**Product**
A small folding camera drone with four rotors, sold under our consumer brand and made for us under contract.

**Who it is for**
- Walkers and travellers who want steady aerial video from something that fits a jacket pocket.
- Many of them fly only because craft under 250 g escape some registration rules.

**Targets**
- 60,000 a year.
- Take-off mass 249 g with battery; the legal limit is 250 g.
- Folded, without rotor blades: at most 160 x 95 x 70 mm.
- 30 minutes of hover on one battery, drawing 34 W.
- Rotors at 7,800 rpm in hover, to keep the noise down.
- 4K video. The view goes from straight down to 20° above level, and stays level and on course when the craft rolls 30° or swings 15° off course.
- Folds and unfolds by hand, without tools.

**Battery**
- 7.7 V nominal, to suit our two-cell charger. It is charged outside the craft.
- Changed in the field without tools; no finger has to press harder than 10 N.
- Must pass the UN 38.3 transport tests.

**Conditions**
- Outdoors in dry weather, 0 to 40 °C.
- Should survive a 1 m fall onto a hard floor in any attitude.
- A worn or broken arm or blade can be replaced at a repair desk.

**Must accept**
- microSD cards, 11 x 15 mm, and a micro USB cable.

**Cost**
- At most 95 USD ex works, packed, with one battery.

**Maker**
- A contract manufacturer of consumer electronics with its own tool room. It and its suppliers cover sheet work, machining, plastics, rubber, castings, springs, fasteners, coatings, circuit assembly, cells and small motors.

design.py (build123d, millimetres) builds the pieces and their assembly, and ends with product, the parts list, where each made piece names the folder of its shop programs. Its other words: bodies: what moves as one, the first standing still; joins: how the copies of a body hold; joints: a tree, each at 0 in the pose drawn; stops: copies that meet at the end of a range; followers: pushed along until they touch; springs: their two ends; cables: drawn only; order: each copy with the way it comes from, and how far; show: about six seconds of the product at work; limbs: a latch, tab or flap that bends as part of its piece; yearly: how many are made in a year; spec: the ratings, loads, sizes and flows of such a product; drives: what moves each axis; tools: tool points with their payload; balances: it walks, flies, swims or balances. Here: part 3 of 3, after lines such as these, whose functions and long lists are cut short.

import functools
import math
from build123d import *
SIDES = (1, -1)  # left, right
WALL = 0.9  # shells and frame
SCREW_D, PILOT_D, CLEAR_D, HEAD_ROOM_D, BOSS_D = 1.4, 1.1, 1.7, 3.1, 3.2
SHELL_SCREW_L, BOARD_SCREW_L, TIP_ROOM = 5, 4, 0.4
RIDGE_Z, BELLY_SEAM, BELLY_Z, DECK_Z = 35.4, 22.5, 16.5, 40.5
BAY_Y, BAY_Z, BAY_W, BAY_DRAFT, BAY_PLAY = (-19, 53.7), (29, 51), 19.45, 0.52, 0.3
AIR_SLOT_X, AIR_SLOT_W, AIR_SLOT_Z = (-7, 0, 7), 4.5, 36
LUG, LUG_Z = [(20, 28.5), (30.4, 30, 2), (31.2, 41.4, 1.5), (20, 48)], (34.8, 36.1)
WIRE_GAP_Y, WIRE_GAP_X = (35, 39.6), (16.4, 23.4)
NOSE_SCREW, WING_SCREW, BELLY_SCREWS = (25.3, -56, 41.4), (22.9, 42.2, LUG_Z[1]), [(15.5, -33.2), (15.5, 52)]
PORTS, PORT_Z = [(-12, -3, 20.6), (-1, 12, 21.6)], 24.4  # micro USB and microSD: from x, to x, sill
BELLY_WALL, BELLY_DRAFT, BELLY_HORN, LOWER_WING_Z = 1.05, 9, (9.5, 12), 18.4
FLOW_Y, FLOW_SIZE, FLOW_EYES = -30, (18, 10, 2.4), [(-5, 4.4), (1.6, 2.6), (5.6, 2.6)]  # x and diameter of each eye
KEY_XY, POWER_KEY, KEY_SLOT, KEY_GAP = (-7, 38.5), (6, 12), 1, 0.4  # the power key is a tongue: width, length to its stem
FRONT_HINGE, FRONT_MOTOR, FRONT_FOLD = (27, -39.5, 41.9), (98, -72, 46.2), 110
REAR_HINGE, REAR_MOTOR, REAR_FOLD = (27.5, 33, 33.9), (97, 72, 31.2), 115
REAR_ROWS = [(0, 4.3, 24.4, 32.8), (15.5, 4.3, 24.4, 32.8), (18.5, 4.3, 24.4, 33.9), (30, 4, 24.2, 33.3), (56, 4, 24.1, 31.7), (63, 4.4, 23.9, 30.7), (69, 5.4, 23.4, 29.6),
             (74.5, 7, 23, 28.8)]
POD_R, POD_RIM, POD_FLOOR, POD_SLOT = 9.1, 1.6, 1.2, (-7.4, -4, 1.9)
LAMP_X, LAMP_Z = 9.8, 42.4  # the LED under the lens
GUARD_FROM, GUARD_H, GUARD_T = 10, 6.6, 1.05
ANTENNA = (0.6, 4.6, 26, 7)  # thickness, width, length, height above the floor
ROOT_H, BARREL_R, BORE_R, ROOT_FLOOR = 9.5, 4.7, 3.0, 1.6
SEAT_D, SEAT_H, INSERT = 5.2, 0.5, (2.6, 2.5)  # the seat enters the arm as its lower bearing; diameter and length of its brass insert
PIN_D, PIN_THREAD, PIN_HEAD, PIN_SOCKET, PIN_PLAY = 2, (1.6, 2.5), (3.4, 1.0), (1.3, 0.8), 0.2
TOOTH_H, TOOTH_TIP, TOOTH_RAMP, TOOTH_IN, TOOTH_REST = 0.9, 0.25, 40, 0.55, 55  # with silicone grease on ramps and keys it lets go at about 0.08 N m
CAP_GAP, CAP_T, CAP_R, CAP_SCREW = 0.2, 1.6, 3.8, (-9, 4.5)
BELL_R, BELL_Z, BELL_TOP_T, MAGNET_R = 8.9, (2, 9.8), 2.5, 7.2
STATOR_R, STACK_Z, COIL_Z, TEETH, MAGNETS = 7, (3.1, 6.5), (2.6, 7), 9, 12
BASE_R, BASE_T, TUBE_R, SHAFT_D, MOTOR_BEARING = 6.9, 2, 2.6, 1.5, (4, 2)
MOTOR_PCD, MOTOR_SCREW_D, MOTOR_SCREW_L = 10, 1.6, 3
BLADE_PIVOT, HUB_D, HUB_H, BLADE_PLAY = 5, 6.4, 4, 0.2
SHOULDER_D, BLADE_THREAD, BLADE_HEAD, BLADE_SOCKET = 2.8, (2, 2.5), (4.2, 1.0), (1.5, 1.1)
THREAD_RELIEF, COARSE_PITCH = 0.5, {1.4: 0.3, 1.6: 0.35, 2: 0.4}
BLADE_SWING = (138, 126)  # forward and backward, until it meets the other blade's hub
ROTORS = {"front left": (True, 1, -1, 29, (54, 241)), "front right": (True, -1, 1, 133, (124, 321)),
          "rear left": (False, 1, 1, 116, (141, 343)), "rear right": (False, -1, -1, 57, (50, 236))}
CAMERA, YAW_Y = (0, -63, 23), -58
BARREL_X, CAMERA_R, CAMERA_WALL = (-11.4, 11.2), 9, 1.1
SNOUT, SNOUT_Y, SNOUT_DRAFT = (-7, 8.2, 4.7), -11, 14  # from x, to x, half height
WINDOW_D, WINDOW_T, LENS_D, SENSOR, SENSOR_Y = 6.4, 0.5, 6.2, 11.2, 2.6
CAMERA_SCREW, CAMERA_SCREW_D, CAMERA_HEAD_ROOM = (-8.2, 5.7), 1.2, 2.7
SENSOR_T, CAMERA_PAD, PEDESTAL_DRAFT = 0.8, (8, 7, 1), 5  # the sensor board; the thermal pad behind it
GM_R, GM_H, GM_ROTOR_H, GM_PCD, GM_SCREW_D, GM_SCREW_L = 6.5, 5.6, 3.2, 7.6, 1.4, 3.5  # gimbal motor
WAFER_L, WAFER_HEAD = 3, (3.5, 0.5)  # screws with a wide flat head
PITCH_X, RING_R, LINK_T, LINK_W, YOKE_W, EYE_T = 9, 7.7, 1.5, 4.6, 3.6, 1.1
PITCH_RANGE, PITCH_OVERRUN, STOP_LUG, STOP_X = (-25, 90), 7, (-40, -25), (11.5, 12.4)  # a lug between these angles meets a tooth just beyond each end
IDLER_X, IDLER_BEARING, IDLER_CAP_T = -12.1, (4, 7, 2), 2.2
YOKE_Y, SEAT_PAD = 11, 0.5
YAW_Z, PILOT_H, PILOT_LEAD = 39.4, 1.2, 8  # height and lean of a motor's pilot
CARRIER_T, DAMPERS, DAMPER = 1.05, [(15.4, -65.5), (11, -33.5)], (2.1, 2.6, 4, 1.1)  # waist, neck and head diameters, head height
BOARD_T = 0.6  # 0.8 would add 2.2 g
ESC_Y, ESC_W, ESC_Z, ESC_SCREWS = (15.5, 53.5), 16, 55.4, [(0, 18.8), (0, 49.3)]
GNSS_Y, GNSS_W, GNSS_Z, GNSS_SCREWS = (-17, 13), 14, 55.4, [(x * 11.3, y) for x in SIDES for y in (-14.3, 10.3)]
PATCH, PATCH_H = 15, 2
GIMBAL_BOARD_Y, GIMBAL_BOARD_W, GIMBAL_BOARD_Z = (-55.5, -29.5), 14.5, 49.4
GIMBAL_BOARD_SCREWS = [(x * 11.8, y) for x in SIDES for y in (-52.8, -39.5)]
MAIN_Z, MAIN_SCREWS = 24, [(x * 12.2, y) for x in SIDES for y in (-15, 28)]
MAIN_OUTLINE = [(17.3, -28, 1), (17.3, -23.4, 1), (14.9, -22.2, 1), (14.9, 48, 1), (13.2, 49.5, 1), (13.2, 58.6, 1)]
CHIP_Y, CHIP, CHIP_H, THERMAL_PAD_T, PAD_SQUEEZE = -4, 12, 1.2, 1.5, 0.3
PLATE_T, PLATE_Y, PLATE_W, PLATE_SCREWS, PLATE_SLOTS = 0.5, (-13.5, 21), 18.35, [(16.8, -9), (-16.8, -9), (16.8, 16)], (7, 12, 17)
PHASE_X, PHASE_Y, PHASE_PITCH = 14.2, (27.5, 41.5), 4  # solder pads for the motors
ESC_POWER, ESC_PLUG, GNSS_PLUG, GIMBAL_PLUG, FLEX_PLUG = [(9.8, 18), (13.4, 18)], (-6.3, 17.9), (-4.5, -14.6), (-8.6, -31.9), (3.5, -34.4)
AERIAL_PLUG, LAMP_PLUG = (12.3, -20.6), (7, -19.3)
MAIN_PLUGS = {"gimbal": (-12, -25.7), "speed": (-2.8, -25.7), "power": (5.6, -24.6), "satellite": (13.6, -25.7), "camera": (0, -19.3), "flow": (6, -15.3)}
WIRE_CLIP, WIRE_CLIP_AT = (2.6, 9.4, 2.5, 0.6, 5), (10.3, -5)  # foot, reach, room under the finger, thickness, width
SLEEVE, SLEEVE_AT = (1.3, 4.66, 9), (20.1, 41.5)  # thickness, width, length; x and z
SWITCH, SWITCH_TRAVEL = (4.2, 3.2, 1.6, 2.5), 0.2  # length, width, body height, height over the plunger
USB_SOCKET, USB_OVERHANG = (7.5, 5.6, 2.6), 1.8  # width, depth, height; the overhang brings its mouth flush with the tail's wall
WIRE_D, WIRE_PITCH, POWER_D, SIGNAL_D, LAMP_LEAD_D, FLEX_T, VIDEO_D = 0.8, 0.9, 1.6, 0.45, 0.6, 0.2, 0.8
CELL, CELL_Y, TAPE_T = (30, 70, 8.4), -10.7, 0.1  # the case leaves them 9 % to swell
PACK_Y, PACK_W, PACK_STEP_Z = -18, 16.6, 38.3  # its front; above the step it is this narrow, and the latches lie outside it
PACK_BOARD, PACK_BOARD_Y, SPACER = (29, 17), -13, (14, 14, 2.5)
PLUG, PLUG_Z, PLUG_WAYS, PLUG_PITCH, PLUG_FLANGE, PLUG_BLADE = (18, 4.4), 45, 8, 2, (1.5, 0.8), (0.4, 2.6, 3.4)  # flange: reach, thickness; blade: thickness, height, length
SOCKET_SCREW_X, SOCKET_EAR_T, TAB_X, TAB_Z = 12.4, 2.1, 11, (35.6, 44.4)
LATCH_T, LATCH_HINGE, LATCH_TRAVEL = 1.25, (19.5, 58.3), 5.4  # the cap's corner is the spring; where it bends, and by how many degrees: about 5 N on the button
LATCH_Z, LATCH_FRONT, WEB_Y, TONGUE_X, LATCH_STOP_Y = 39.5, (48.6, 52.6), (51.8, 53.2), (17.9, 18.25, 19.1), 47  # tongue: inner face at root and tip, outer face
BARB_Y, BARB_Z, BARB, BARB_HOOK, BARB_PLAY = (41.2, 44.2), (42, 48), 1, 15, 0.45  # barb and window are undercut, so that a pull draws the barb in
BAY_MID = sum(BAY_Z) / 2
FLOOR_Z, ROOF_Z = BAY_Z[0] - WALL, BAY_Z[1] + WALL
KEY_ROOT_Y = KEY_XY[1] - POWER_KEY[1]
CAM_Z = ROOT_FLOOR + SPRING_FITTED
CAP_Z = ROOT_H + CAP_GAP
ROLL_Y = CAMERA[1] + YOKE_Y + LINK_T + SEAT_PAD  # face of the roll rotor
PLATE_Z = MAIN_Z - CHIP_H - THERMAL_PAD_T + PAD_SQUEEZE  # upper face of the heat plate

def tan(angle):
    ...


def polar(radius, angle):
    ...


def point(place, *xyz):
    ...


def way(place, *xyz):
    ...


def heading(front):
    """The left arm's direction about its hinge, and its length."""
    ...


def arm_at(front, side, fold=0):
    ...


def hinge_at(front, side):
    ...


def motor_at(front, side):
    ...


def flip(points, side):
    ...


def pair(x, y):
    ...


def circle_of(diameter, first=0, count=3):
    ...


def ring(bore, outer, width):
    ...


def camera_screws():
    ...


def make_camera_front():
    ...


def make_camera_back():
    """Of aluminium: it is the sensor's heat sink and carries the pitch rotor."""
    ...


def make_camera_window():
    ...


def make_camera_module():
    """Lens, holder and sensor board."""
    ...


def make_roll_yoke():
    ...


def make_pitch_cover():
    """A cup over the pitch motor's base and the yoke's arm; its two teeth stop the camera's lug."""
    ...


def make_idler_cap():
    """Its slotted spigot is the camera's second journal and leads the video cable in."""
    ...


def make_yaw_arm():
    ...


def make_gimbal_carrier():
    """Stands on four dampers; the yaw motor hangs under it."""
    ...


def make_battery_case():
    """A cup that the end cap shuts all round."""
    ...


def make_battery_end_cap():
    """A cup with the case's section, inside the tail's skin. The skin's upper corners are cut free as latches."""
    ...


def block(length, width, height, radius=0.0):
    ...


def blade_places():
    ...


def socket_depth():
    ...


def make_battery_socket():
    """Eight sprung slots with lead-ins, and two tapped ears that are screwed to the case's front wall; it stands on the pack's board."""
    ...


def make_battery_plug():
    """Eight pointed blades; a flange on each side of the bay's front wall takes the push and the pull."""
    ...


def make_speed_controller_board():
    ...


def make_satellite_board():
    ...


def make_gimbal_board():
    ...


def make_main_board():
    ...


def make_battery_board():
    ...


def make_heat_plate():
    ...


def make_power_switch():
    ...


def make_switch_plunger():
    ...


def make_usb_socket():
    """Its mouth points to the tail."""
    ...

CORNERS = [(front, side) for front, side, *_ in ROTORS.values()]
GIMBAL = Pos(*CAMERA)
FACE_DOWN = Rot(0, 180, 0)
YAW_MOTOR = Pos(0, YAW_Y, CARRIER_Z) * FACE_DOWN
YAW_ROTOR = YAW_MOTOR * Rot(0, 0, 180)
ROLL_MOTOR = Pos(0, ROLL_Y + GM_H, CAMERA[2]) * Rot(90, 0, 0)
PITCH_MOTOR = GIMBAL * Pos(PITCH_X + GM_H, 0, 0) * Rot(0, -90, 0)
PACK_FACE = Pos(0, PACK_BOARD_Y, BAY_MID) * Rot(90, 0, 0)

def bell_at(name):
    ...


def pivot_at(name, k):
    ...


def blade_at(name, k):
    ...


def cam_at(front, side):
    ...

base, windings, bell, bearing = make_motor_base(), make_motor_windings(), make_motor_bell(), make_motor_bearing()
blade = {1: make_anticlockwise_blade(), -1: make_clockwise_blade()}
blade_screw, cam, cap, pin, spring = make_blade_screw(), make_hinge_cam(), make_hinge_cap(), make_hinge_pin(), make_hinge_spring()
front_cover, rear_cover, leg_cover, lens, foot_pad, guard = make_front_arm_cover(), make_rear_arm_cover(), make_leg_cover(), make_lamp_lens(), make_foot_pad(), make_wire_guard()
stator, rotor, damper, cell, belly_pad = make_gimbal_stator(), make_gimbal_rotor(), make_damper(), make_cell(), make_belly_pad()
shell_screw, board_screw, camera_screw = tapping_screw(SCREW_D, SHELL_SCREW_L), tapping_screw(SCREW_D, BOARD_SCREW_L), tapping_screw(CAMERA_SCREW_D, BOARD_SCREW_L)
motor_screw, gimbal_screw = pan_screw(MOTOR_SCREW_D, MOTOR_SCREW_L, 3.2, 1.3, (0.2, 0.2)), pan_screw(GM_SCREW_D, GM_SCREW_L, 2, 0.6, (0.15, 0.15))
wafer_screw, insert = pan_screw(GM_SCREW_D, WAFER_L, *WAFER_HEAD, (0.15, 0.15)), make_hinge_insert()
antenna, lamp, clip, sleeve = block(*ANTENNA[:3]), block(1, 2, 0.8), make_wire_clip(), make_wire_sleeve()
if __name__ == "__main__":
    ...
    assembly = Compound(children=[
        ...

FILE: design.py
        *[arm_at(False, side) * Pos(0, 0, REAR_ROWS[0][2] + GUARD_H / 2 + 0.05) * Rot(90 - 90 * side, 0, 0) * guard for side in SIDES],  # Wire guard
        *[hinge_at(*corner) * Pos(0, 0, ROOT_FLOOR) * spring for corner in CORNERS],  # Hinge spring
        *[cam_at(*corner) * cam for corner in CORNERS],  # Hinge cam
        *[hinge_at(*corner) * cap for corner in CORNERS],  # Hinge cap
        *[hinge_at(*corner) * Pos(0, 0, SEAT_H) * insert for corner in CORNERS],  # Hinge insert
        *[hinge_at(*corner) * Pos(0, 0, SEAT_H) * pin for corner in CORNERS],  # Hinge pin
        *[hinge_at(*corner) * Pos(CAP_SCREW[0], v * CAP_SCREW[1], CAP_Z + CAP_T) * shell_screw for corner in CORNERS for v in SIDES],  # Hinge screw
        *[motor_at(*corner) * base for corner in CORNERS],  # Motor base
        *[motor_at(*corner) * windings for corner in CORNERS],  # Motor windings
        *[motor_at(*corner) * Pos(0, 0, z) * bearing for corner in CORNERS for z in (0.8, COIL_Z[1] - MOTOR_BEARING[1])],  # Motor bearing
        *[bell_at(name) * bell for name in ROTORS],  # Motor bell
        *[motor_at(*corner) * Pos(x, y, -POD_FLOOR) * FACE_DOWN * motor_screw for corner in CORNERS for x, y in circle_of(MOTOR_PCD)],  # Motor screw
        *[blade_at(name, k) * blade[1] for name in ROTORS if ROTORS[name][2] > 0 for k in (0, 1)],  # Anticlockwise blade
        *[blade_at(name, k) * blade[-1] for name in ROTORS if ROTORS[name][2] < 0 for k in (0, 1)],  # Clockwise blade
        *[pivot_at(name, k) * blade_screw for name in ROTORS for k in (0, 1)],  # Blade screw
        make_gimbal_carrier(),  # Gimbal carrier-1
        *[Pos(x, y, DECK_Z) * damper for at in DAMPERS for x, y in pair(*at)],  # Damper
        *[place * stator for place in (YAW_MOTOR, ROLL_MOTOR, PITCH_MOTOR)],  # Gimbal stator
        *[place * rotor for place in (YAW_ROTOR, ROLL_MOTOR, PITCH_MOTOR)],  # Gimbal rotor
        *[ROLL_MOTOR * Pos(x, y, z) * Rot(0, 180 * (z < 0), 0) * gimbal_screw for z in (-LINK_T - SEAT_PAD - 0.05, GM_H + LINK_T + SEAT_PAD + 0.05) for x, y in circle_of(GM_PCD, 90)],  # Gimbal screw
        *[place * Pos(x, y, z) * Rot(0, 180 * (z < 0), 0) * wafer_screw for place, z in ((YAW_MOTOR, -LINK_T), (YAW_ROTOR, GM_H + LINK_T), (PITCH_MOTOR, -LINK_T)) for x, y in circle_of(GM_PCD, 90)],  # Wafer screw
        *[PITCH_MOTOR * Pos(x, y, GM_H + LINK_T) * wafer_screw for x, y in circle_of(GM_PCD, 90)[1:]],  # Wafer screw
        *[Pos(x, PACK_Y, z) * Rot(90, 0, 0) * wafer_screw for x, z in pair(SOCKET_SCREW_X, PLUG_Z)],  # Wafer screw
        make_yaw_arm(),  # Yaw arm-1
        GIMBAL * make_roll_yoke(),  # Roll yoke-1
        GIMBAL * make_pitch_cover(),  # Pitch cover-1
        GIMBAL * make_idler_cap(),  # Idler cap-1
        GIMBAL * Pos(BARREL_X[0], 0, 0) * Rot(0, 90, 0) * ring(IDLER_BEARING[0], IDLER_BEARING[0] + 1.3, IDLER_BEARING[2]),  # Idler inner ring-1
        GIMBAL * Pos(BARREL_X[0], 0, 0) * Rot(0, 90, 0) * ring(IDLER_BEARING[0] + 1.4, *IDLER_BEARING[1:]),  # Idler outer ring-1
        GIMBAL * make_camera_front(),  # Camera front-1
        GIMBAL * make_camera_back(),  # Camera back-1
        GIMBAL * make_camera_module(),  # Camera module-1
        GIMBAL * Pos(0, SENSOR_Y + SENSOR_T, 0) * Rot(-90, 0, 0) * block(*CAMERA_PAD),  # Camera pad-1
        GIMBAL * Pos(0, SNOUT_Y + 0.15, 0) * Rot(-90, 0, 0) * make_camera_window(),  # Camera window-1
        *[GIMBAL * Pos(x, 1.1, z) * Rot(-90, 0, 0) * camera_screw for x, z in camera_screws()],  # Camera screw
        *[Pos(0, BAY_Y[1], ROOF_Z) * Rot(BAY_DRAFT, 0, 0) * Pos(side * WIRE_CLIP_AT[0], WIRE_CLIP_AT[1] - BAY_Y[1]) * Rot(0, 0, 90 - 90 * side) * clip for side in SIDES],  # Wire clip
        *[Pos(side * SLEEVE_AT[0], sum(WIRE_GAP_Y) / 2, SLEEVE_AT[1]) * sleeve for side in SIDES],  # Wire sleeve
        Pos(0, 0, GIMBAL_BOARD_Z) * make_gimbal_board(),  # Gimbal board-1
        Pos(0, 0, ESC_Z) * make_speed_controller_board(),  # Speed controller board-1
        Pos(0, 0, GNSS_Z + BOARD_T) * FACE_DOWN * make_satellite_board(),  # Satellite board-1
        Pos(0, sum(GNSS_Y) / 2, GNSS_Z + BOARD_T) * block(PATCH, PATCH, PATCH_H, 1.5),  # Satellite patch-1
        Pos(0, 0, MAIN_Z + BOARD_T) * FACE_DOWN * make_main_board(),  # Main board-1
        Pos(0, CHIP_Y, MAIN_Z) * FACE_DOWN * block(CHIP, CHIP, CHIP_H),  # Video processor-1
        Pos(0, CHIP_Y, PLATE_Z - PAD_SQUEEZE) * block(CHIP, CHIP, THERMAL_PAD_T),  # Thermal pad-1
        Pos(0, 0, PLATE_Z - PLATE_T) * make_heat_plate(),  # Heat plate-1
        Pos(*KEY_XY, MAIN_Z) * FACE_DOWN * make_power_switch(),  # Power switch-1
        Pos(*KEY_XY, MAIN_Z) * FACE_DOWN * make_switch_plunger(),  # Switch plunger-1
        Pos(sum(PORTS[0][:2]) / 2, MAIN_OUTLINE[-1][1] + USB_OVERHANG - USB_SOCKET[1] / 2, MAIN_Z) * FACE_DOWN * make_usb_socket(),  # USB socket-1
        *[Pos(x, y, z + BOARD_T) * board_screw for places, z in ((GIMBAL_BOARD_SCREWS, GIMBAL_BOARD_Z), (ESC_SCREWS, ESC_Z), (GNSS_SCREWS, GNSS_Z)) for x, y in places],  # Board screw
        *[Pos(x, y, z) * FACE_DOWN * board_screw for places, z in ((MAIN_SCREWS, MAIN_Z), (PLATE_SCREWS, PLATE_Z - PLATE_T)) for x, y in places],  # Board screw
        *[Pos(x, y, z) * FACE_DOWN * shell_screw for at, z in ((NOSE_SCREW, NOSE_SCREW[2] - 1.2), (WING_SCREW, LUG_Z[0])) for x, y in pair(*at[:2])],  # Shell screw
        *[Pos(x, y, BELLY_SEAM - 1.1) * FACE_DOWN * shell_screw for at in BELLY_SCREWS for x, y in pair(*at)],  # Shell screw
        Pos(0, BAY_Y[0], PLUG_Z) * make_battery_plug(),  # Battery plug-1
        make_battery_case(),  # Battery case-1
        make_battery_end_cap(),  # Battery end cap-1
        *[Pos(0, BAY_Y[1], BAY_Z[0] + BAY_PLAY + WALL + TAPE_T) * Rot(-BAY_DRAFT, 0, 0) * Pos(0, CELL_Y - BAY_Y[1], z) * cell for z in (0, CELL[2])],  # Cell
        PACK_FACE * make_battery_board(),  # Battery board-1
        PACK_FACE * FACE_DOWN * block(*SPACER),  # Cell spacer-1
        PACK_FACE * Pos(0, PLUG_Z - BAY_MID, BOARD_T) * make_battery_socket(),  # Battery socket-1
    ])


# ---------------------------------------------------------------- the product

GREY, BLACK, BLADE_GREY = "#8f918c plastic", "#1c1c1e plastic", "#55565a plastic"
MOTOR = "brushless outrunner motor 1404, 2700 KV, 7.7 V 4 A, sensorless, shaft 1.5 in two ball bearings"  # 4 A is its peak; in the rotor's wash it runs about 20 K warm in hover and 50 K at that peak
GIMBAL_MOTOR = "brushless gimbal motor 1103, 7.7 V 0.4 A, hollow shaft, two ball bearings, Hall angle encoder"
TACTILE_SWITCH = "tactile switch 4.2 x 3.2 x 2.5, surface mount, 1.6 N"
IDLER = "ball bearing MR74, 4 x 7 x 2"
UP, DOWN, AHEAD, BEHIND, LEFT, RIGHT = [0, 0, 1], [0, 0, -1], [0, -1, 0], [0, 1, 0], [1, 0, 0], [-1, 0, 0]


def made(name, material, finish):
    return {name: {"folder": name.lower().replace(" ", "_"), "material": material, "finish": finish}}


def bought(name, what, material, finish, grams, threads=None):
    return {name: {"bought": what, "material": material, "finish": finish, "grams": grams, **({"threads": threads} if threads else {})}}


def tapped(d, places, start, end):
    return [{"male": False, "d": d, "pitch": COARSE_PITCH[d], "from": [x, y, start], "to": [x, y, end]} for x, y in places]


def threaded(d, length):
    return [{"male": True, "d": d, "pitch": COARSE_PITCH[d], "from": [0, 0, 0], "to": [0, 0, -length]}]


def copies(name, *numbers):
    return [f"{name}-{n}" for n in numbers]


def some(name, k, each):
    """The k-th lot of so many copies, counted from 1."""
    return copies(name, *range((k - 1) * each + 1, k * each + 1))


def put(names, direction=None, travel=20):
    return {"put": [names] if isinstance(names, str) else names, **({"from": direction, "travel": travel} if direction else {})}


def offset(name, k):
    """How far a blade stands off straight."""
    _, _, _, first, blades = ROTORS[name]
    return (blades[k] - first - 180 * k + 180) % 360 - 180


def blades_stowed(name):
    """Both blades side by side, pointing out of the way of the fold."""
    front, side, _, first, _ = ROTORS[name]
    toward = heading(front)[0] + (-30 if front else 50)
    toward = toward if side > 0 else 180 - toward
    return {f"{name} rotor": round((toward - 90 - first) % 360), f"{name} blade 1": 90 - offset(name, 0), f"{name} blade 2": -90 - offset(name, 1)}


pieces = {
    **{k: v for name in ("Top shell", "Middle frame", "Bottom shell", "Nose bezel", "Front left arm", "Front right arm", "Rear left arm", "Rear right arm", "Front arm cover",
                         "Rear arm cover", "Leg cover") for k, v in made(name, "PC-ABS", GREY).items()},
    **made("Battery case", "PC-ABS V0", GREY),
    **made("Battery end cap", "PC-ABS V0", GREY),
    **made("Nose grille", "PC-ABS", "#a4a6a3 plastic"),
    **made("Light guide", "PC", "clear"),
    **made("Lamp lens", "PC", "#3c3e3b plastic"),
    **made("Foot pad", "rubber EPDM", "black rubber"),
    **made("Wire guard", "PC-ABS", BLACK),
    **made("Hinge spring", "spring steel", "steel"),
    **made("Hinge cam", "acetal (POM)", "white plastic"),
    **made("Hinge cap", "PA6-GF30", BLACK),
    **made("Hinge pin", "bolt steel 23MnB4", "nickel"),  # its thread carries a locking patch, which is no coat of the shop's
    **made("Anticlockwise blade", "PA6-GF30", BLADE_GREY),
    **made("Clockwise blade", "PA6-GF30", BLADE_GREY),
    **made("Blade screw", "bolt steel 23MnB4", "nickel"),  # its thread carries a locking patch, which is no coat of the shop's
    **made("Gimbal carrier", "PC", BLACK),
    **made("Damper", "silicone", "black rubber"),
    **made("Yaw arm", "aluminium A380", "black paint"),
    **made("Roll yoke", "aluminium A380", "black paint"),
    **made("Camera back", "aluminium A380", "black paint"),
    **{k: v for name in ("Pitch cover", "Idler cap", "Camera front") for k, v in made(name, "PC-ABS", BLACK).items()},
    **{k: v for name in ("Main board", "Speed controller board", "Satellite board", "Gimbal board", "Battery board") for k, v in made(name, "FR4", "black").items()},
    **made("Heat plate", "aluminium 5052-H32", "black anodised"),
    **bought("Motor base", MOTOR, "aluminium 7075", "black anodised", 0.7, tapped(MOTOR_SCREW_D, circle_of(MOTOR_PCD), 0, BASE_T)),
    **bought("Motor windings", MOTOR, "copper on silicon steel", "copper", 3.7),
    **bought("Motor bearing", MOTOR, "bearing steel", "steel", 0.15),
    **bought("Motor bell", MOTOR, "aluminium and steel", "aluminium", 3.8, tapped(BLADE_THREAD[0], pair(BLADE_PIVOT, 0), BELL_Z[1] - THREAD_RELIEF, BELL_Z[1] - BELL_TOP_T)),
    **bought("Gimbal stator", GIMBAL_MOTOR, "copper, steel and aluminium", "black anodised", 2.0, tapped(GM_SCREW_D, circle_of(GM_PCD, 90), 0, 2)),
    **bought("Gimbal rotor", GIMBAL_MOTOR, "steel and magnets", "black anodised", 1.7, tapped(GM_SCREW_D, circle_of(GM_PCD, 90), GM_H, GM_H - 1.55)),
    **bought("Idler inner ring", IDLER, "bearing steel", "steel", 0.1),
    **bought("Idler outer ring", IDLER, "bearing steel", "steel", 0.15),
    **bought("Camera module", "camera module 4K, 83 degree lens, with inertial sensor, 3.3 V 0.6 W, micro-coaxial lead with a 16-way BM23 plug 2.8 wide", "glass and plastic", "#23202e plastic", 2.6),
    **bought("Camera pad", "thermal pad 8 x 7 x 1, 3 W/mK", "silicone", "#7fa0c0 rubber", 0.15),
    **bought("Camera window", "coated glass disc 6.8 x 0.5", "glass", "clear", 0.05),
    **bought("Downward sensor", "optical flow and infrared range sensor module, 3.3 V 0.1 W", "FR4 and plastic", BLACK, 1.2),
    **bought("Satellite patch", "GNSS ceramic patch antenna 15 x 15 x 2", "ceramic", "#e0b494 paint", 2.3),
    **bought("Antenna", "2.4 GHz strip antenna with coaxial lead and U.FL plug", "FR4", "green", 0.5),
    **bought("Arm lamp", "wired LED lamp, green, 3.3 V 10 mA", "plastic", "white plastic", 0.005),
    **bought("Video processor", "video and radio processor, BGA 12 x 12, 1.8 W", "epoxy and silicon", BLACK, 0.5),
    **bought("Thermal pad", "thermal pad 12 x 12 x 1.5, 3 W/mK", "silicone", "#7fa0c0 rubber", 0.6),
    **bought("Power switch", TACTILE_SWITCH, "plastic and brass", "steel", 0.08),
    **bought("Switch plunger", TACTILE_SWITCH, "plastic", BLACK, 0.02),
    **bought("USB socket", "micro USB socket, type B, surface mount, to overhang the board by 1.8", "steel and plastic", "steel", 0.2),
    **bought("Cell", "lithium polymer pouch cell 843070, 3.85 V, 2.25 Ah, 8.66 Wh, 10 C", "lithium polymer in foil", "aluminium", 37),
    **bought("Cell spacer", "self-adhesive foam pad 14 x 14 x 2.5, faced with insulating paper", "foam", "black rubber", 0.08),
    **bought("Battery socket", "blade battery socket, 8 ways, 2 mm pitch, 7 A a way, with two M1.4 ears", "nylon and copper alloy", BLACK, 0.9,
             tapped(GM_SCREW_D, pair(SOCKET_SCREW_X, 0), socket_depth() - WALL, socket_depth() - WALL - SOCKET_EAR_T)),
    **bought("Battery plug", "blade battery plug, 8 ways, 2 mm pitch, 7 A a way, for a panel slot", "nylon and copper alloy", BLACK, 1.0),
    **bought("Wire clip", "self-adhesive cable clamp 9.4 x 5 x 3", "nylon", BLACK, 0.06),
    **bought("Wire sleeve", "adhesive-lined heat-shrink sleeve, 9 long", "polyolefin", BLACK, 0.03),
    **bought("Belly pad", "self-adhesive rubber foot 6 x 2", "rubber", "black rubber", 0.06),
    **bought("Hinge insert", f"knurled heat-set insert M{PIN_THREAD[0]} x {INSERT[1]}, {INSERT[0]} over the knurl, with a counterbored mouth", "brass", "brass", 0.07, tapped(PIN_THREAD[0], [(0, 0)], -THREAD_RELIEF, -INSERT[1])),
    "Shell screw": {"bought": f"TAPPING {SCREW_D}x{SHELL_SCREW_L}", "finish": "blackened steel"},
    "Hinge screw": {"bought": f"TAPPING {SCREW_D}x{SHELL_SCREW_L}", "finish": "blackened steel"},
    "Board screw": {"bought": f"TAPPING {SCREW_D}x{BOARD_SCREW_L}", "finish": "blackened steel"},
    "Camera screw": {"bought": f"TAPPING {CAMERA_SCREW_D}x{BOARD_SCREW_L}", "finish": "blackened steel"},
    "Motor screw": {"bought": f"ISO7045 M{MOTOR_SCREW_D}x{MOTOR_SCREW_L}", "finish": "blackened steel"},  # bought with a nylon patch, which the standard's name leaves out
    **bought("Gimbal screw", "JCIS 10-70 pan head screw M1.4 x 3.5, cross recess, nylon patch", "steel", "blackened steel", 0.05, threaded(GM_SCREW_D, GM_SCREW_L)),
    **bought("Wafer screw", "wafer head screw M1.4 x 3, head 3.5, cross recess, nylon patch", "steel", "blackened steel", 0.06, threaded(GM_SCREW_D, WAFER_L)),  # 0.03 N m leaves 14 MPa under the head
}
for name, thread in (("Blade screw", BLADE_THREAD), ("Hinge pin", PIN_THREAD)):
    pieces[name]["threads"] = threaded(*thread)

bodies = {
    "body": ["Middle frame-1"],
    "plunger": ["Switch plunger-1"],
    "battery": ["Battery case-1", "Battery end cap-1", "Cell-1", "Cell-2", "Cell spacer-1", "Battery board-1", "Battery socket-1", *copies("Wafer screw", 12, 13)],
    "yaw stage": ["Gimbal rotor-1", *some("Wafer screw", 2, 3), "Yaw arm-1", "Gimbal stator-2", *some("Gimbal screw", 1, 3)],
    "roll stage": ["Gimbal rotor-2", "Roll yoke-1", *some("Gimbal screw", 2, 3), "Gimbal stator-3", *some("Wafer screw", 3, 3), "Pitch cover-1", "Idler cap-1", "Idler inner ring-1"],
    "camera": ["Gimbal rotor-3", *copies("Wafer screw", 10, 11), "Camera front-1", "Camera back-1", "Camera module-1", "Camera pad-1", "Camera window-1", *some("Camera screw", 1, 2), "Idler outer ring-1"],
}
joins = [
    ["Nose bezel-1", "Middle frame-1", "glue"], ["Nose grille-1", "Nose bezel-1", "glue"], *([name, "Middle frame-1", "glue"] for name in ("Battery plug-1", *some("Wire clip", 1, 2), *some("Wire sleeve", 1, 2))),
    *([name, "Bottom shell-1", "glue"] for name in ("Light guide-1", "Downward sensor-1", *some("Belly pad", 1, 4))),
    *([name, other, "snap"] for name in some("Damper", 1, 4) for other in ("Middle frame-1", "Gimbal carrier-1")),
    ["Pitch cover-1", "Roll yoke-1", "glue"], ["Idler cap-1", "Roll yoke-1", "glue"],
    ["Idler inner ring-1", "Idler cap-1", "glue"], ["Idler outer ring-1", "Camera front-1", "glue"],
    ["Camera window-1", "Camera front-1", "glue"], ["Camera module-1", "Camera front-1", "glue"], ["Camera pad-1", "Camera module-1", "glue"],
    ["Satellite patch-1", "Satellite board-1", "solder"], ["Video processor-1", "Main board-1", "solder"], ["Power switch-1", "Main board-1", "solder"], ["USB socket-1", "Main board-1", "solder"], ["Thermal pad-1", "Video processor-1", "glue"],
    ["Battery socket-1", "Battery board-1", "solder"], ["Cell spacer-1", "Battery board-1", "glue"], ["Cell spacer-1", "Cell-1", "glue"], ["Cell-1", "Cell-2", "glue"], ["Cell-1", "Battery case-1", "glue"],
    ["Battery end cap-1", "Battery case-1", "weld"],
]
joints = [
    {"name": "gimbal yaw", "type": "hinge", "on": "body", "moves": "yaw stage", "at": [0, YAW_Y, YAW_Z], "axis": UP, "range": [-20, 20]},
    {"name": "gimbal roll", "type": "hinge", "on": "yaw stage", "moves": "roll stage", "at": [0, ROLL_Y, CAMERA[2]], "axis": BEHIND, "range": [-35, 35]},
    {"name": "gimbal pitch", "type": "hinge", "on": "roll stage", "moves": "camera", "at": list(CAMERA), "axis": [1, 0, 0], "range": list(PITCH_RANGE)},
    {"name": "battery slide", "type": "slide", "on": "body", "moves": "battery", "at": [0, BAY_Y[1], BAY_MID], "axis": BEHIND, "range": [0, 75], "comes_out": True,
     "after": {"left latch": LATCH_TRAVEL, "right latch": LATCH_TRAVEL}},
    {"name": "switch plunger", "type": "slide", "on": "body", "moves": "plunger", "at": [*KEY_XY, MAIN_Z - SWITCH[2]], "axis": UP, "range": [0, SWITCH_TRAVEL]},
]
latch_x = (TONGUE_X[0] - 0.4, 24)
limbs = [{"name": name, "of": "Battery end cap-1", "box": [[min(side * x for x in latch_x), BARB_Y[0] - 1, LATCH_Z - 0.3], [max(side * x for x in latch_x), LATCH_HINGE[1], BAY_Z[1]]],
          "at": [side * LATCH_HINGE[0], LATCH_HINGE[1], BAY_MID], "axis": [0, 0, -side], "range": [0, LATCH_TRAVEL]} for name, side in zip(("left latch", "right latch"), SIDES)]
key_half = POWER_KEY[0] / 2 + 0.2
limbs.append({"name": "power key", "of": "Bottom shell-1", "at": [KEY_XY[0], KEY_ROOT_Y, BELLY_Z + BELLY_WALL / 2], "axis": [1, 0, 0], "range": [0, round(math.degrees((KEY_GAP + SWITCH_TRAVEL) / POWER_KEY[1]), 1)],
              "box": [[KEY_XY[0] - key_half, KEY_ROOT_Y, BELLY_Z - 1], [KEY_XY[0] + key_half, KEY_XY[1] + key_half, MAIN_Z]]})
drives = [{"joint": f"gimbal {axis}", "by": [f"Gimbal stator-{k}", f"Gimbal rotor-{k}"], "rated": 0.003, "peak": 0.005, "speed": 100} for k, axis in enumerate(("yaw", "roll", "pitch"), 1)]
stops = [{"joint": "battery slide", "at": 0, "between": ["Battery case-1", "Middle frame-1"]},
         *({"joint": f"{side} latch", "at": LATCH_TRAVEL, "between": [f"{side} latch", "Battery case-1"]} for side in ("left", "right"))]
followers = [{"joint": "switch plunger", "between": ["Switch plunger-1", "power key"], "toward": -1}]
springs, arm_groups, arm_steps, blade_steps = [], [], [], []

for k, (name, (front, side, sense, _, _)) in enumerate(ROTORS.items(), 1):
    n, hinge, motor = 1 + (side < 0), hinge_at(front, side), motor_at(front, side)
    arm, cover, axis = f"{name.capitalize()} arm-1", f"{'Front' if front else 'Rear'} arm cover-{n}", way(hinge, 0, 0, 1)
    motor_parts = [f"Motor base-{k}", f"Motor windings-{k}", *some("Motor bearing", k, 2)]
    fittings = [f"{part}-{n}" for part in (("Arm lamp", "Lamp lens", "Antenna", "Leg cover") if front else ("Foot pad", "Wire guard"))]
    blades = some("Anticlockwise blade" if sense > 0 else "Clockwise blade", 1 if front else 2, 2)
    fold = FRONT_FOLD if front else REAR_FOLD
    behind = name.replace("front", "rear")
    first = {**blades_stowed(behind), f"{behind} fold": REAR_FOLD} if front else {}  # the front leg bars the rear arm
    bodies |= {f"{name} arm": [arm, cover, *fittings, *motor_parts, *some("Motor screw", k, 3), f"Hinge spring-{k}"], f"{name} cam": [f"Hinge cam-{k}"],
               f"{name} rotor": [f"Motor bell-{k}", *some("Blade screw", k, 2)], f"{name} blade 1": blades[:1], f"{name} blade 2": blades[1:]}
    joins += [*([part, arm, "glue"] for part in (cover, *fittings)), [f"Hinge insert-{k}", "Middle frame-1", "press"]]
    joints += [
        {"name": f"{name} fold", "type": "hinge", "on": "body", "moves": f"{name} arm", "at": point(hinge, 0, 0, ROOT_H / 2), "axis": way(hinge, 0, 0, side), "range": [0, fold],
         "after": {**first, **blades_stowed(name)}, "holds_by": [f"Hinge cam-{k}", f"Hinge cap-{k}"]},
        {"name": f"{name} detent", "type": "slide", "on": f"{name} arm", "moves": f"{name} cam", "at": point(hinge, 0, 0, CAM_Z), "axis": axis, "range": [-TOOTH_IN - 0.1, TOOTH_H - TOOTH_IN]},
        {"name": f"{name} rotor", "type": "hinge", "on": f"{name} arm", "moves": f"{name} rotor", "at": point(motor, 0, 0, STACK_Z[0]), "axis": UP},
        *({"name": f"{name} blade {j + 1}", "type": "hinge", "on": f"{name} rotor", "moves": f"{name} blade {j + 1}", "at": point(pivot_at(name, j), 0, 0, HUB_H / 2), "axis": UP,
           "range": [end - offset(name, j) for end in (-BLADE_SWING[::-sense][0], BLADE_SWING[::-sense][1])]} for j in (0, 1))]
    # 15,000 rpm is the bare motor's at its peak of 4 A; the blades take those 4 A at 11,200 rpm, and there the speed controller holds them
    drives.append({"joint": f"{name} rotor", "by": [f"Motor windings-{k}", f"Motor bell-{k}"], "rated": 0.008, "peak": 0.0135, "speed": 15000 * 6})
    stops += [{"joint": f"{name} fold", "at": at, "between": [arm, "Middle frame-1"]} for at in (0, fold)]
    followers.append({"joint": f"{name} detent", "between": [f"Hinge cam-{k}", f"Hinge cap-{k}"], "toward": 1})
    springs.append({"copy": f"Hinge spring-{k}", "from": [f"{name} arm", point(hinge, 0, 0, ROOT_FLOOR)], "to": [f"{name} cam", point(hinge, 0, 0, CAM_Z)]})
    below, inward = way(arm_at(front, side), 0, 0, -1), way(arm_at(front, side), -1, 0, 0)
    ways_in = (UP, UP, inward, inward) if front else (inward, below)
    arm_groups.append({"group": f"{name} arm", "steps": [
        put(arm), put([*motor_parts, f"Motor bell-{k}"], UP), *(put(part, direction, 8) for part, direction in zip(fittings, ways_in)), put(cover, below), put(some("Motor screw", k, 3), DOWN, 10)]})
    arm_steps += [put(f"Hinge insert-{k}", axis), put(f"@{name} arm", axis, 70), *(put(f"Hinge {part}-{k}", axis) for part in ("spring", "cam", "cap", "pin")), put(some("Hinge screw", k, 2), axis)]
    blade_steps += [put(blades, UP), put(some("Blade screw", k, 2), UP)]

order = [
    # the tabs are joined to the board in the open, and fold beside the spacer as it is laid against the cells
    {"group": "battery board", "steps": [put("Battery board-1"), put("Battery socket-1", AHEAD), put("Cell spacer-1", BEHIND)]},
    {"group": "cells", "steps": [put("Cell-1"), put("Cell-2", UP), put("@battery board", AHEAD)]},
    {"group": "battery", "steps": [put("Battery case-1"), put("@cells", BEHIND, 80), put(copies("Wafer screw", 12, 13), AHEAD), put("Battery end cap-1", BEHIND)]},
    # the module's plug is threaded through the bearing before the camera is shut, and through the yoke before it goes in
    {"group": "camera back", "steps": [put("Camera back-1"), put(["Gimbal stator-3", "Gimbal rotor-3"], LEFT), put(copies("Wafer screw", 10, 11), RIGHT, 10)]},
    {"group": "camera", "steps": [put("Camera front-1"), put("Camera window-1", AHEAD), put("Camera module-1", BEHIND), put("Camera pad-1", BEHIND), put(["Idler inner ring-1", "Idler outer ring-1"], BEHIND),
                                  put("@camera back", BEHIND), put(some("Camera screw", 1, 2), BEHIND)]},
    {"group": "gimbal", "steps": [put("Roll yoke-1"), put(["Gimbal stator-2", "Gimbal rotor-2"], BEHIND), put(some("Gimbal screw", 2, 3), AHEAD, 10), put("Yaw arm-1", BEHIND, 30),
                                  put(some("Gimbal screw", 1, 3), BEHIND), put(["Gimbal stator-1", "Gimbal rotor-1"], UP), put(some("Wafer screw", 2, 3), DOWN, 10), put("@camera", AHEAD, 30),
                                  put("Idler cap-1", RIGHT), put(some("Wafer screw", 3, 3), LEFT), put("Pitch cover-1", LEFT)]},
    {"group": "satellite board", "steps": [put("Satellite board-1"), put("Satellite patch-1", UP)]},
    {"group": "main board", "steps": [put("Main board-1"), put(["Video processor-1", "Power switch-1", "Switch plunger-1", "USB socket-1"], DOWN), put("Thermal pad-1", DOWN)]},
    {"group": "nose", "steps": [put("Nose bezel-1"), put("Nose grille-1", AHEAD)]},
    {"group": "bottom shell", "steps": [put("Bottom shell-1"), put(["Light guide-1", "Downward sensor-1"], UP), put(some("Belly pad", 1, 4), DOWN)]},
    *arm_groups,
    put("Middle frame-1"), *arm_steps, put("Battery plug-1", UP), put(some("Wire clip", 1, 2), UP), put(some("Wire sleeve", 1, 2), UP),
    put("Speed controller board-1", UP), put(copies("Board screw", 5, 6), UP), put("@satellite board", UP), put(copies("Board screw", 7, 8, 9, 10), UP),
    put(some("Damper", 1, 4), UP), put("Gimbal carrier-1", UP), put("@gimbal", DOWN, 50), put(some("Wafer screw", 1, 3), UP), put("Gimbal board-1", UP), put(some("Board screw", 1, 4), UP),
    put("@main board", DOWN), put(copies("Board screw", 11, 12, 13, 14), DOWN), put("Heat plate-1", DOWN), put(copies("Board screw", 15, 16, 17), DOWN),
    put("Top shell-1", UP, 40), put(some("Shell screw", 1, 4), DOWN, 25), put("@nose", AHEAD), put("@bottom shell", DOWN), put(some("Shell screw", 2, 4), DOWN),
    *blade_steps, put("@battery", BEHIND, 85),
]


def spin(turns):
    return {f"{name} rotor": sense * 360 * turns for name, (_, _, sense, _, _) in ROTORS.items()}


stowed = {k: v + (4 * 360 * ROTORS[name][2] if k.endswith("rotor") else 0) for name in ROTORS for k, v in blades_stowed(name).items()}
show = [
    {"move": {**spin(1), **{f"{name} blade {j + 1}": -offset(name, j) for name in ROTORS for j in (0, 1)}, "gimbal yaw": 20, "gimbal roll": 15}, "seconds": 1},
    {"move": {**spin(2.5), "gimbal yaw": -20, "gimbal roll": -25, "gimbal pitch": 30}, "seconds": 1, "steady": True},
    {"move": {**spin(4), "gimbal yaw": 0, "gimbal roll": 0, "gimbal pitch": 90}, "seconds": 1, "steady": True},
    {"move": {**stowed, "gimbal pitch": 0}, "seconds": 1},
    {"move": {"rear left fold": REAR_FOLD, "rear right fold": REAR_FOLD}, "seconds": 1},
    {"move": {"front left fold": FRONT_FOLD, "front right fold": FRONT_FOLD}, "seconds": 1},
]


# ---------------------------------------------------------------- wiring

def lead(d, finish, *corners):
    """A cable from corner to corner: (body, place) or (body, place, radius). A corner on no body is the free bend across a joint."""
    places = [Vector(*corner[1]) for corner in corners]
    runs = [b - a for a, b in zip(places, places[1:])]
    ways = [run.normalized() for run in runs]
    spread = [0, *(tan(a.get_angle(b) / 2) for a, b in zip(ways, ways[1:])), 0]
    widest = [0.97 * run.length / max(spread[k] + spread[k + 1], 0.01) for k, run in enumerate(runs)]
    through = [[corners[0][0], places[0], ways[0]]]
    for k in range(1, len(runs)):
        body, _, *radius = corners[k]
        back = spread[k] * min(widest[k - 1], widest[k], *radius or [4 * d + 1])
        through += [[body or corners[k - 1][0], places[k] - ways[k - 1] * back, ways[k - 1]], [body or corners[k + 1][0], places[k] + ways[k] * back, ways[k]]]
    through.append([corners[-1][0], places[-1], ways[-1]])
    return {"d": d, "finish": finish, "through": [[body, [round(v, 2) for v in at], [round(v, 3) for v in along]] for body, at, along in through]}


def ribbon(ways, *corners, d=SIGNAL_D, step=(0.5, 0, 0), colours=None):
    """So many conductors side by side."""
    colours = colours or ["red rubber", *["white rubber"] * (ways - 2), "black rubber"]
    return [lead(d, colour, *((body, Vector(*place) + Vector(step) * (k - (ways - 1) / 2), *radius) for body, place, *radius in corners)) for k, colour in enumerate(colours)]


def flex_tail(*corners):
    """One motor's three phases on the flexible circuit."""
    return ribbon(3, *corners, d=FLEX_T, step=(0.15, 0, 0.15), colours=[POLYIMIDE] * 3)


def on(body, *places, at=Pos(), side=1):
    """Corners on one body, given in the frame at and for the left side; a fourth number is the corner's radius."""
    return [(body, flip([point(at, *place[:3])], side)[0], *place[3:]) for place in places]


def front_arm_run(arm, side, across, level, z):
    """From the pod along the beam, out of the notch and round the barrel."""
    place = arm_at(True, 1)
    return [*on(arm, (61, across, 46.4), (30, across, 47.5), (17, across, level + 1), (10, across / 4 + 0.6, level), at=place, side=side),
            *on(None, (*point(place, 1.6, 8.4, 0)[:2], z, 6), side=side)]


def phase_wires(front, side):
    arm, place, motor = f"{'front' if front else 'rear'} {'left' if side > 0 else 'right'} arm", arm_at(front, 1), motor_at(front, 1)
    for k, colour in enumerate(("red", "black", "white")):
        across, pad_y = (k - 1) * WIRE_PITCH, PHASE_Y[not front] + (k - 1) * PHASE_PITCH
        corners = on(arm, (-5.3, across, COIL_Z[0]), (-5.4, across, -2.2, 2.6), at=motor, side=side)
        if front:
            z, x = 46.4 - k * WIRE_PITCH, 15.5 + k * WIRE_PITCH
            corners += on(arm, (68.2, across, 44.3), at=place, side=side) + front_arm_run(arm, side, across, z, z)
            corners += on("body", (x, WIRE_DOOR_Y, z, 2.7), (x + 0.5, -27.5, ROOF_WIRE_Z), (x + 1.5, -21, ROOF_WIRE_Z), (x + 1.6, pad_y - 11, ROOF_WIRE_Z), (x + 2.2, pad_y - 3, ESC_TOP + 0.9), side=side)
        else:
            z, y = 28.6 - k * WIRE_PITCH, WIRE_GAP_Y[0] + 1.3 + k
            corners += on(arm, (66, across, 26.3), (20, across, z), (7.6, -1.4, z), (*polar(5.5, -76), z, 5), (*polar(5.6, -116), z, 5), at=place, side=side) + on(None, (*polar(6.6, -170), z), at=place, side=side)
            corners += on("body", (22.1, y, z + 0.3, 2.7), (21.3, y, 36.2), (SLEEVE_AT[0], y, 40), (SLEEVE_AT[0], y, ESC_TOP + 0.8, 2.7), side=side)
        yield lead(WIRE_D, f"{colour} rubber", *corners, *on("body", (PHASE_X, pad_y, ESC_TOP + WIRE_D / 2), side=side))

def leg_leads(side):
    """The antenna's coaxial lead and the lamp's pair of wires: through the deck's well and past the main board's edge to its underside."""
    arm, place, length = f"front {'left' if side > 0 else 'right'} arm", arm_at(True, 1), heading(True)[1]
    top = ANTENNA[2] + ANTENNA[3]
    to_aerial = [(16.6, -21.3, 29.5), (16.6, -21.2, MAIN_Z - 2, 2.4), (AERIAL_PLUG[0] + 1, AERIAL_PLUG[1], MAIN_Z - 2)]
    to_lamp = [(17.9, -22, 30.5), (17.7, -20.8, LOW_WIRE_Z), (*LAMP_PLUG, LOW_WIRE_Z, 1.8), (*LAMP_PLUG, MAIN_Z - 3)]
    for d, finish, start, across, z, (x, y), end in ((WIRE_D, "grey rubber", [(length + 9.6, -2.2, top), (length + 9.5, -2.2, 42.6, 2.6)], -1.9, 43.7, (8.8, -26.8), to_aerial),
                                                    (LAMP_LEAD_D, "black rubber", [(length + LAMP_X - 0.5, 0.6, LAMP_Z + 0.3), (length + 4, 2.1, 42.7)], 1.9, 42.9, (9.8, -27.8), to_lamp)):
        yield lead(d, finish, *on(arm, *start, (73, across, 42.8), at=place, side=side), *front_arm_run(arm, side, across, z + 0.6, z),
                   *on("body", (17, WIRE_DOOR_Y, z), (13.5, y, z), (x, y, z, 2.7), (x, y, 36), *end, side=side))


def down_to(name, x, y):
    """Through the deck's well and round the main board's front edge, with slack to plug it, into a socket that is open from below."""
    socket, edge = MAIN_PLUGS[name][0], MAIN_OUTLINE[0][1]
    return on("body", (x, y, 37), (socket, edge - 2.8, 30), (socket, edge - 2.8, MAIN_Z - 1, 1.8), (socket, edge + 0.4, MAIN_Z - 1))


def battery_leads():
    """Plus and minus side by side along the roof's left edge, so that their fields cancel; they are soldered under the speed controller."""
    back, under = PLUG_BACK - POWER_D / 2, ESC_Z - POWER_D / 2
    pole = blade_places()[-2]
    runs = ([(pole, back, PLUG_Z), (13.9, back, ROOF_WIRE_Z, 5.4), (13.9, 14, ROOF_WIRE_Z)],
            [(-pole, back, PLUG_Z), (pole - 1, back - POWER_D - 0.1, PLUG_Z - 0.5), (15.55, back - POWER_D - 0.1, ROOF_WIRE_Z, 6), (15.55, 13.5, ROOF_WIRE_Z)])
    return [lead(POWER_D, f"{colour} rubber", *on("body", *run, (*land, under))) for colour, run, land in zip(("red", "black"), runs, ESC_POWER)]


def sensor_lead():
    """Its loop lies on the belly's floor, and lets the bottom shell lie beside the frame while it is plugged."""
    (x, y), z = MAIN_PLUGS["flow"], BELLY_Z + BELLY_WALL + 0.5
    for k, colour in enumerate(("red", "white", "white", "black")):
        out = (k - 1.5) * 0.5
        yield lead(SIGNAL_D, f"{colour} rubber", *on("body", (-4 - out, FLOW_Y + FLOW_SIZE[1] / 2, z), (-4 - out, 7.5 + out, z, 3 + out), (x + out, 7.5 + out, z, 3 + out), (x + out, y, z, 2), (x + out, y, MAIN_Z - 3)))


WIRE_DOOR_Y, ROOF_WIRE_Z, LOW_WIRE_Z, ESC_TOP = -32.2, ROOF_Z + 1, MAIN_Z - 5.1, ESC_Z + BOARD_T
PLUG_BACK, FLEX_Z, (_, PITCH_Y, PITCH_Z) = BAY_Y[0] - WALL - 2, GIMBAL_BOARD_Z + BOARD_T + 0.8, CAMERA
POLYIMIDE = "#3a2410 plastic"
flex_start = [(FLEX_PLUG[0], GIMBAL_BOARD_Y[1] - 1, FLEX_Z), (FLEX_PLUG[0], GIMBAL_BOARD_Y[1] + 1.6, FLEX_Z), (FLEX_PLUG[0], GIMBAL_BOARD_Y[1] + 1.6, 47.8)]
flex_to_yaw_arm = [*on("body", *flex_start, (FLEX_PLUG[0], -44, 47.8), (FLEX_PLUG[0], -44, 44.4, 1), (-2, -41, 43.6)), *on(None, (-2, -40.6, 35, 4)), *on("yaw stage", (5.6, -41.6, 35), (5.6, -44, 33.5))]

# Rails
#   VBAT  7.7 V, 4.3 A in hover, 18.1 A at most: two cells (22.5 A) > tabs > battery board (3 x 7 A fuses, protection, thermistor) > socket > plug (3 x 7 A a pole, plus on the left)
#         > a pair of 20 AWG leads > the speed controller's bridges, 16.1 A; > five-way lead > main board, 2 A. The pack is charged and balanced outside the craft
#   VSW   7.7 V, 2 A at most, behind the main board's 3 A fuse and the transistor that the power key turns on: converter; eight-way lead > gimbal board;
#         four-wire lead > the speed controller's processors and gate drivers. Its plugs are five-way JST SUR with way 4 empty, and fit no other socket
#   3.3 V, 2 A: AP63203 on the main board: processors, compass, camera, satellite board, downward sensor, lamps
#   3.3 V, 150 mA: a regulator each on the speed controller and the gimbal board: their processors, the gimbal's angle sensors
# Loads and sensors
#   4 rotor motors, 2 A in hover, 4 A at most: a processor, a gate driver, three synchronous half bridges and a shunt each, three 26 AWG wires through each arm.
#         Each processor holds its motor to 4 A and stops a blocked rotor
#   3 gimbal motors, 0.4 A, with their angle sensors: one STSPIN233 each (1.3 A) on the gimbal board, a flexible circuit with three tails;
#   camera: video processor; its inertial sensor: gimbal board, by way of the main board. One micro-coaxial bundle through the pitch journal, drawn as one cable
#   antennas: video processor, a coaxial lead through each front arm; lamps: flight processor, a twin lead through each front arm, drawn as one cable
#   satellite receiver, downward sensor: flight processor, a lead each. The compass is on the main board's tail, 30 mm from the nearest battery current
#   There is no brake, fan or stop button: the flight processor stops the motors over the speed controller's four-wire lead
cables = [
    *(wire for corner in CORNERS for wire in phase_wires(*corner)),
    *(cable for side in SIDES for cable in leg_leads(side)),
    *battery_leads(),
    *(lead(SIGNAL_D, f"{colour} rubber", *on("body", (x, PLUG_BACK - SIGNAL_D / 2, PLUG_Z - 2)), *((body, Vector(*place) + Vector(1 - k / 2, 0, 0), *radius) for body, place, *radius in down_to("power", 1, -23.2)))
      for k, (colour, x) in enumerate((("red", 3.25), ("red", 2.75), ("white", 1), ("black", -2.75), ("black", -3.25)))),
    *ribbon(4, *on("body", (ESC_PLUG[0], ESC_Y[0] + 0.8, ESC_TOP + 0.9), (ESC_PLUG[0], 12, ESC_TOP + 1.2), (-13.5, 5.5, 58.2), (-13.5, -12, 58.4), (-2.3, -26.6, 57)), *down_to("speed", -2.3, -26.6)),
    *ribbon(4, *on("body", (-GNSS_PLUG[0], GNSS_Y[0] + 0.8, GNSS_Z - 0.9), (-GNSS_PLUG[0], -26.6, GNSS_Z - 0.9)), *down_to("satellite", 6, -26.6)),
    *ribbon(8, *on("body", (GIMBAL_PLUG[0], GIMBAL_BOARD_Y[1] - 0.8, FLEX_Z), (GIMBAL_PLUG[0] + 0.6, -25.8, FLEX_Z)), *down_to("gimbal", -5.8, -26.6)),
    *sensor_lead(),
    *flex_tail(*on("body", *flex_start, (FLEX_PLUG[0], -46, 47.8), (0, -47.5, 44), (0, YAW_Y + GM_R, 44))),
    *flex_tail(*flex_to_yaw_arm, *on("yaw stage", (5.2, -45.4, 27.1))),
    *flex_tail(*flex_to_yaw_arm, *on(None, (14, -43, 31, 4)),
               *on("roll stage", (9, -49, PITCH_Z + YOKE_W + 0.7), (12.5, ROLL_Y - 3, PITCH_Z + YOKE_W + 0.7), (13.6, PITCH_Y + 8.6, PITCH_Z + 1.5), (13.6, PITCH_Y + GM_R, PITCH_Z + 1))),
    lead(VIDEO_D, "black rubber", *on("camera", (-SENSOR / 2, PITCH_Y + SENSOR_Y + 0.4, PITCH_Z), (-7.6, PITCH_Y - 0.4, PITCH_Z)),
         *on("roll stage", (-14.25, PITCH_Y - 0.4, PITCH_Z, 2.6), (-14.25, ROLL_Y + 0.6, PITCH_Z), (-9, ROLL_Y + 1.2, PITCH_Z)), *on(None, (-12, -43, 33, 5)),
         *on("body", (AIR_SLOT_X[0], -41.5, 25), (AIR_SLOT_X[0], -36.5, 24), (-6.5, -32.5, MAIN_Z - 3.4), (-1.5, -25, MAIN_Z - 3.4), (*MAIN_PLUGS["camera"], MAIN_Z - 1.4))),
    *(lead(FLEX_T, "nickel", *on("battery", (side * TAB_X, CELL_Y + 0.1, z + 2), (side * TAB_X, CELL_Y - 0.7, z + 2), (side * TAB_X, CELL_Y - 0.7, z - 2), (side * TAB_X, PACK_BOARD_Y + 0.1, z - 2),
                                 (side * TAB_X, PACK_BOARD_Y + 0.1, z))) for side in SIDES for z in TAB_Z),
]

product = {
    "name": "Folding camera quadcopter drone",
    "yearly": 60000,
    "pieces": pieces, "bodies": bodies, "joins": joins, "joints": joints, "limbs": limbs, "stops": stops, "followers": followers, "springs": springs,
    "drives": drives, "cables": cables, "order": order, "show": show,
    "balances": True,
    "tools": [{"on": "Camera front-1", "at": [CAMERA[0], CAMERA[1] + SNOUT_Y, CAMERA[2]], "payload_kg": 0}],  # the camera is the only load
    "spec": {"grams": 249, "volts": 7.7, "watts": 34, "run_hours": 0.5, "use": "outdoor", "celsius": [0, 40], "drop_mm": 1000, "rpm": 7800},  # watts and rpm in hover
}
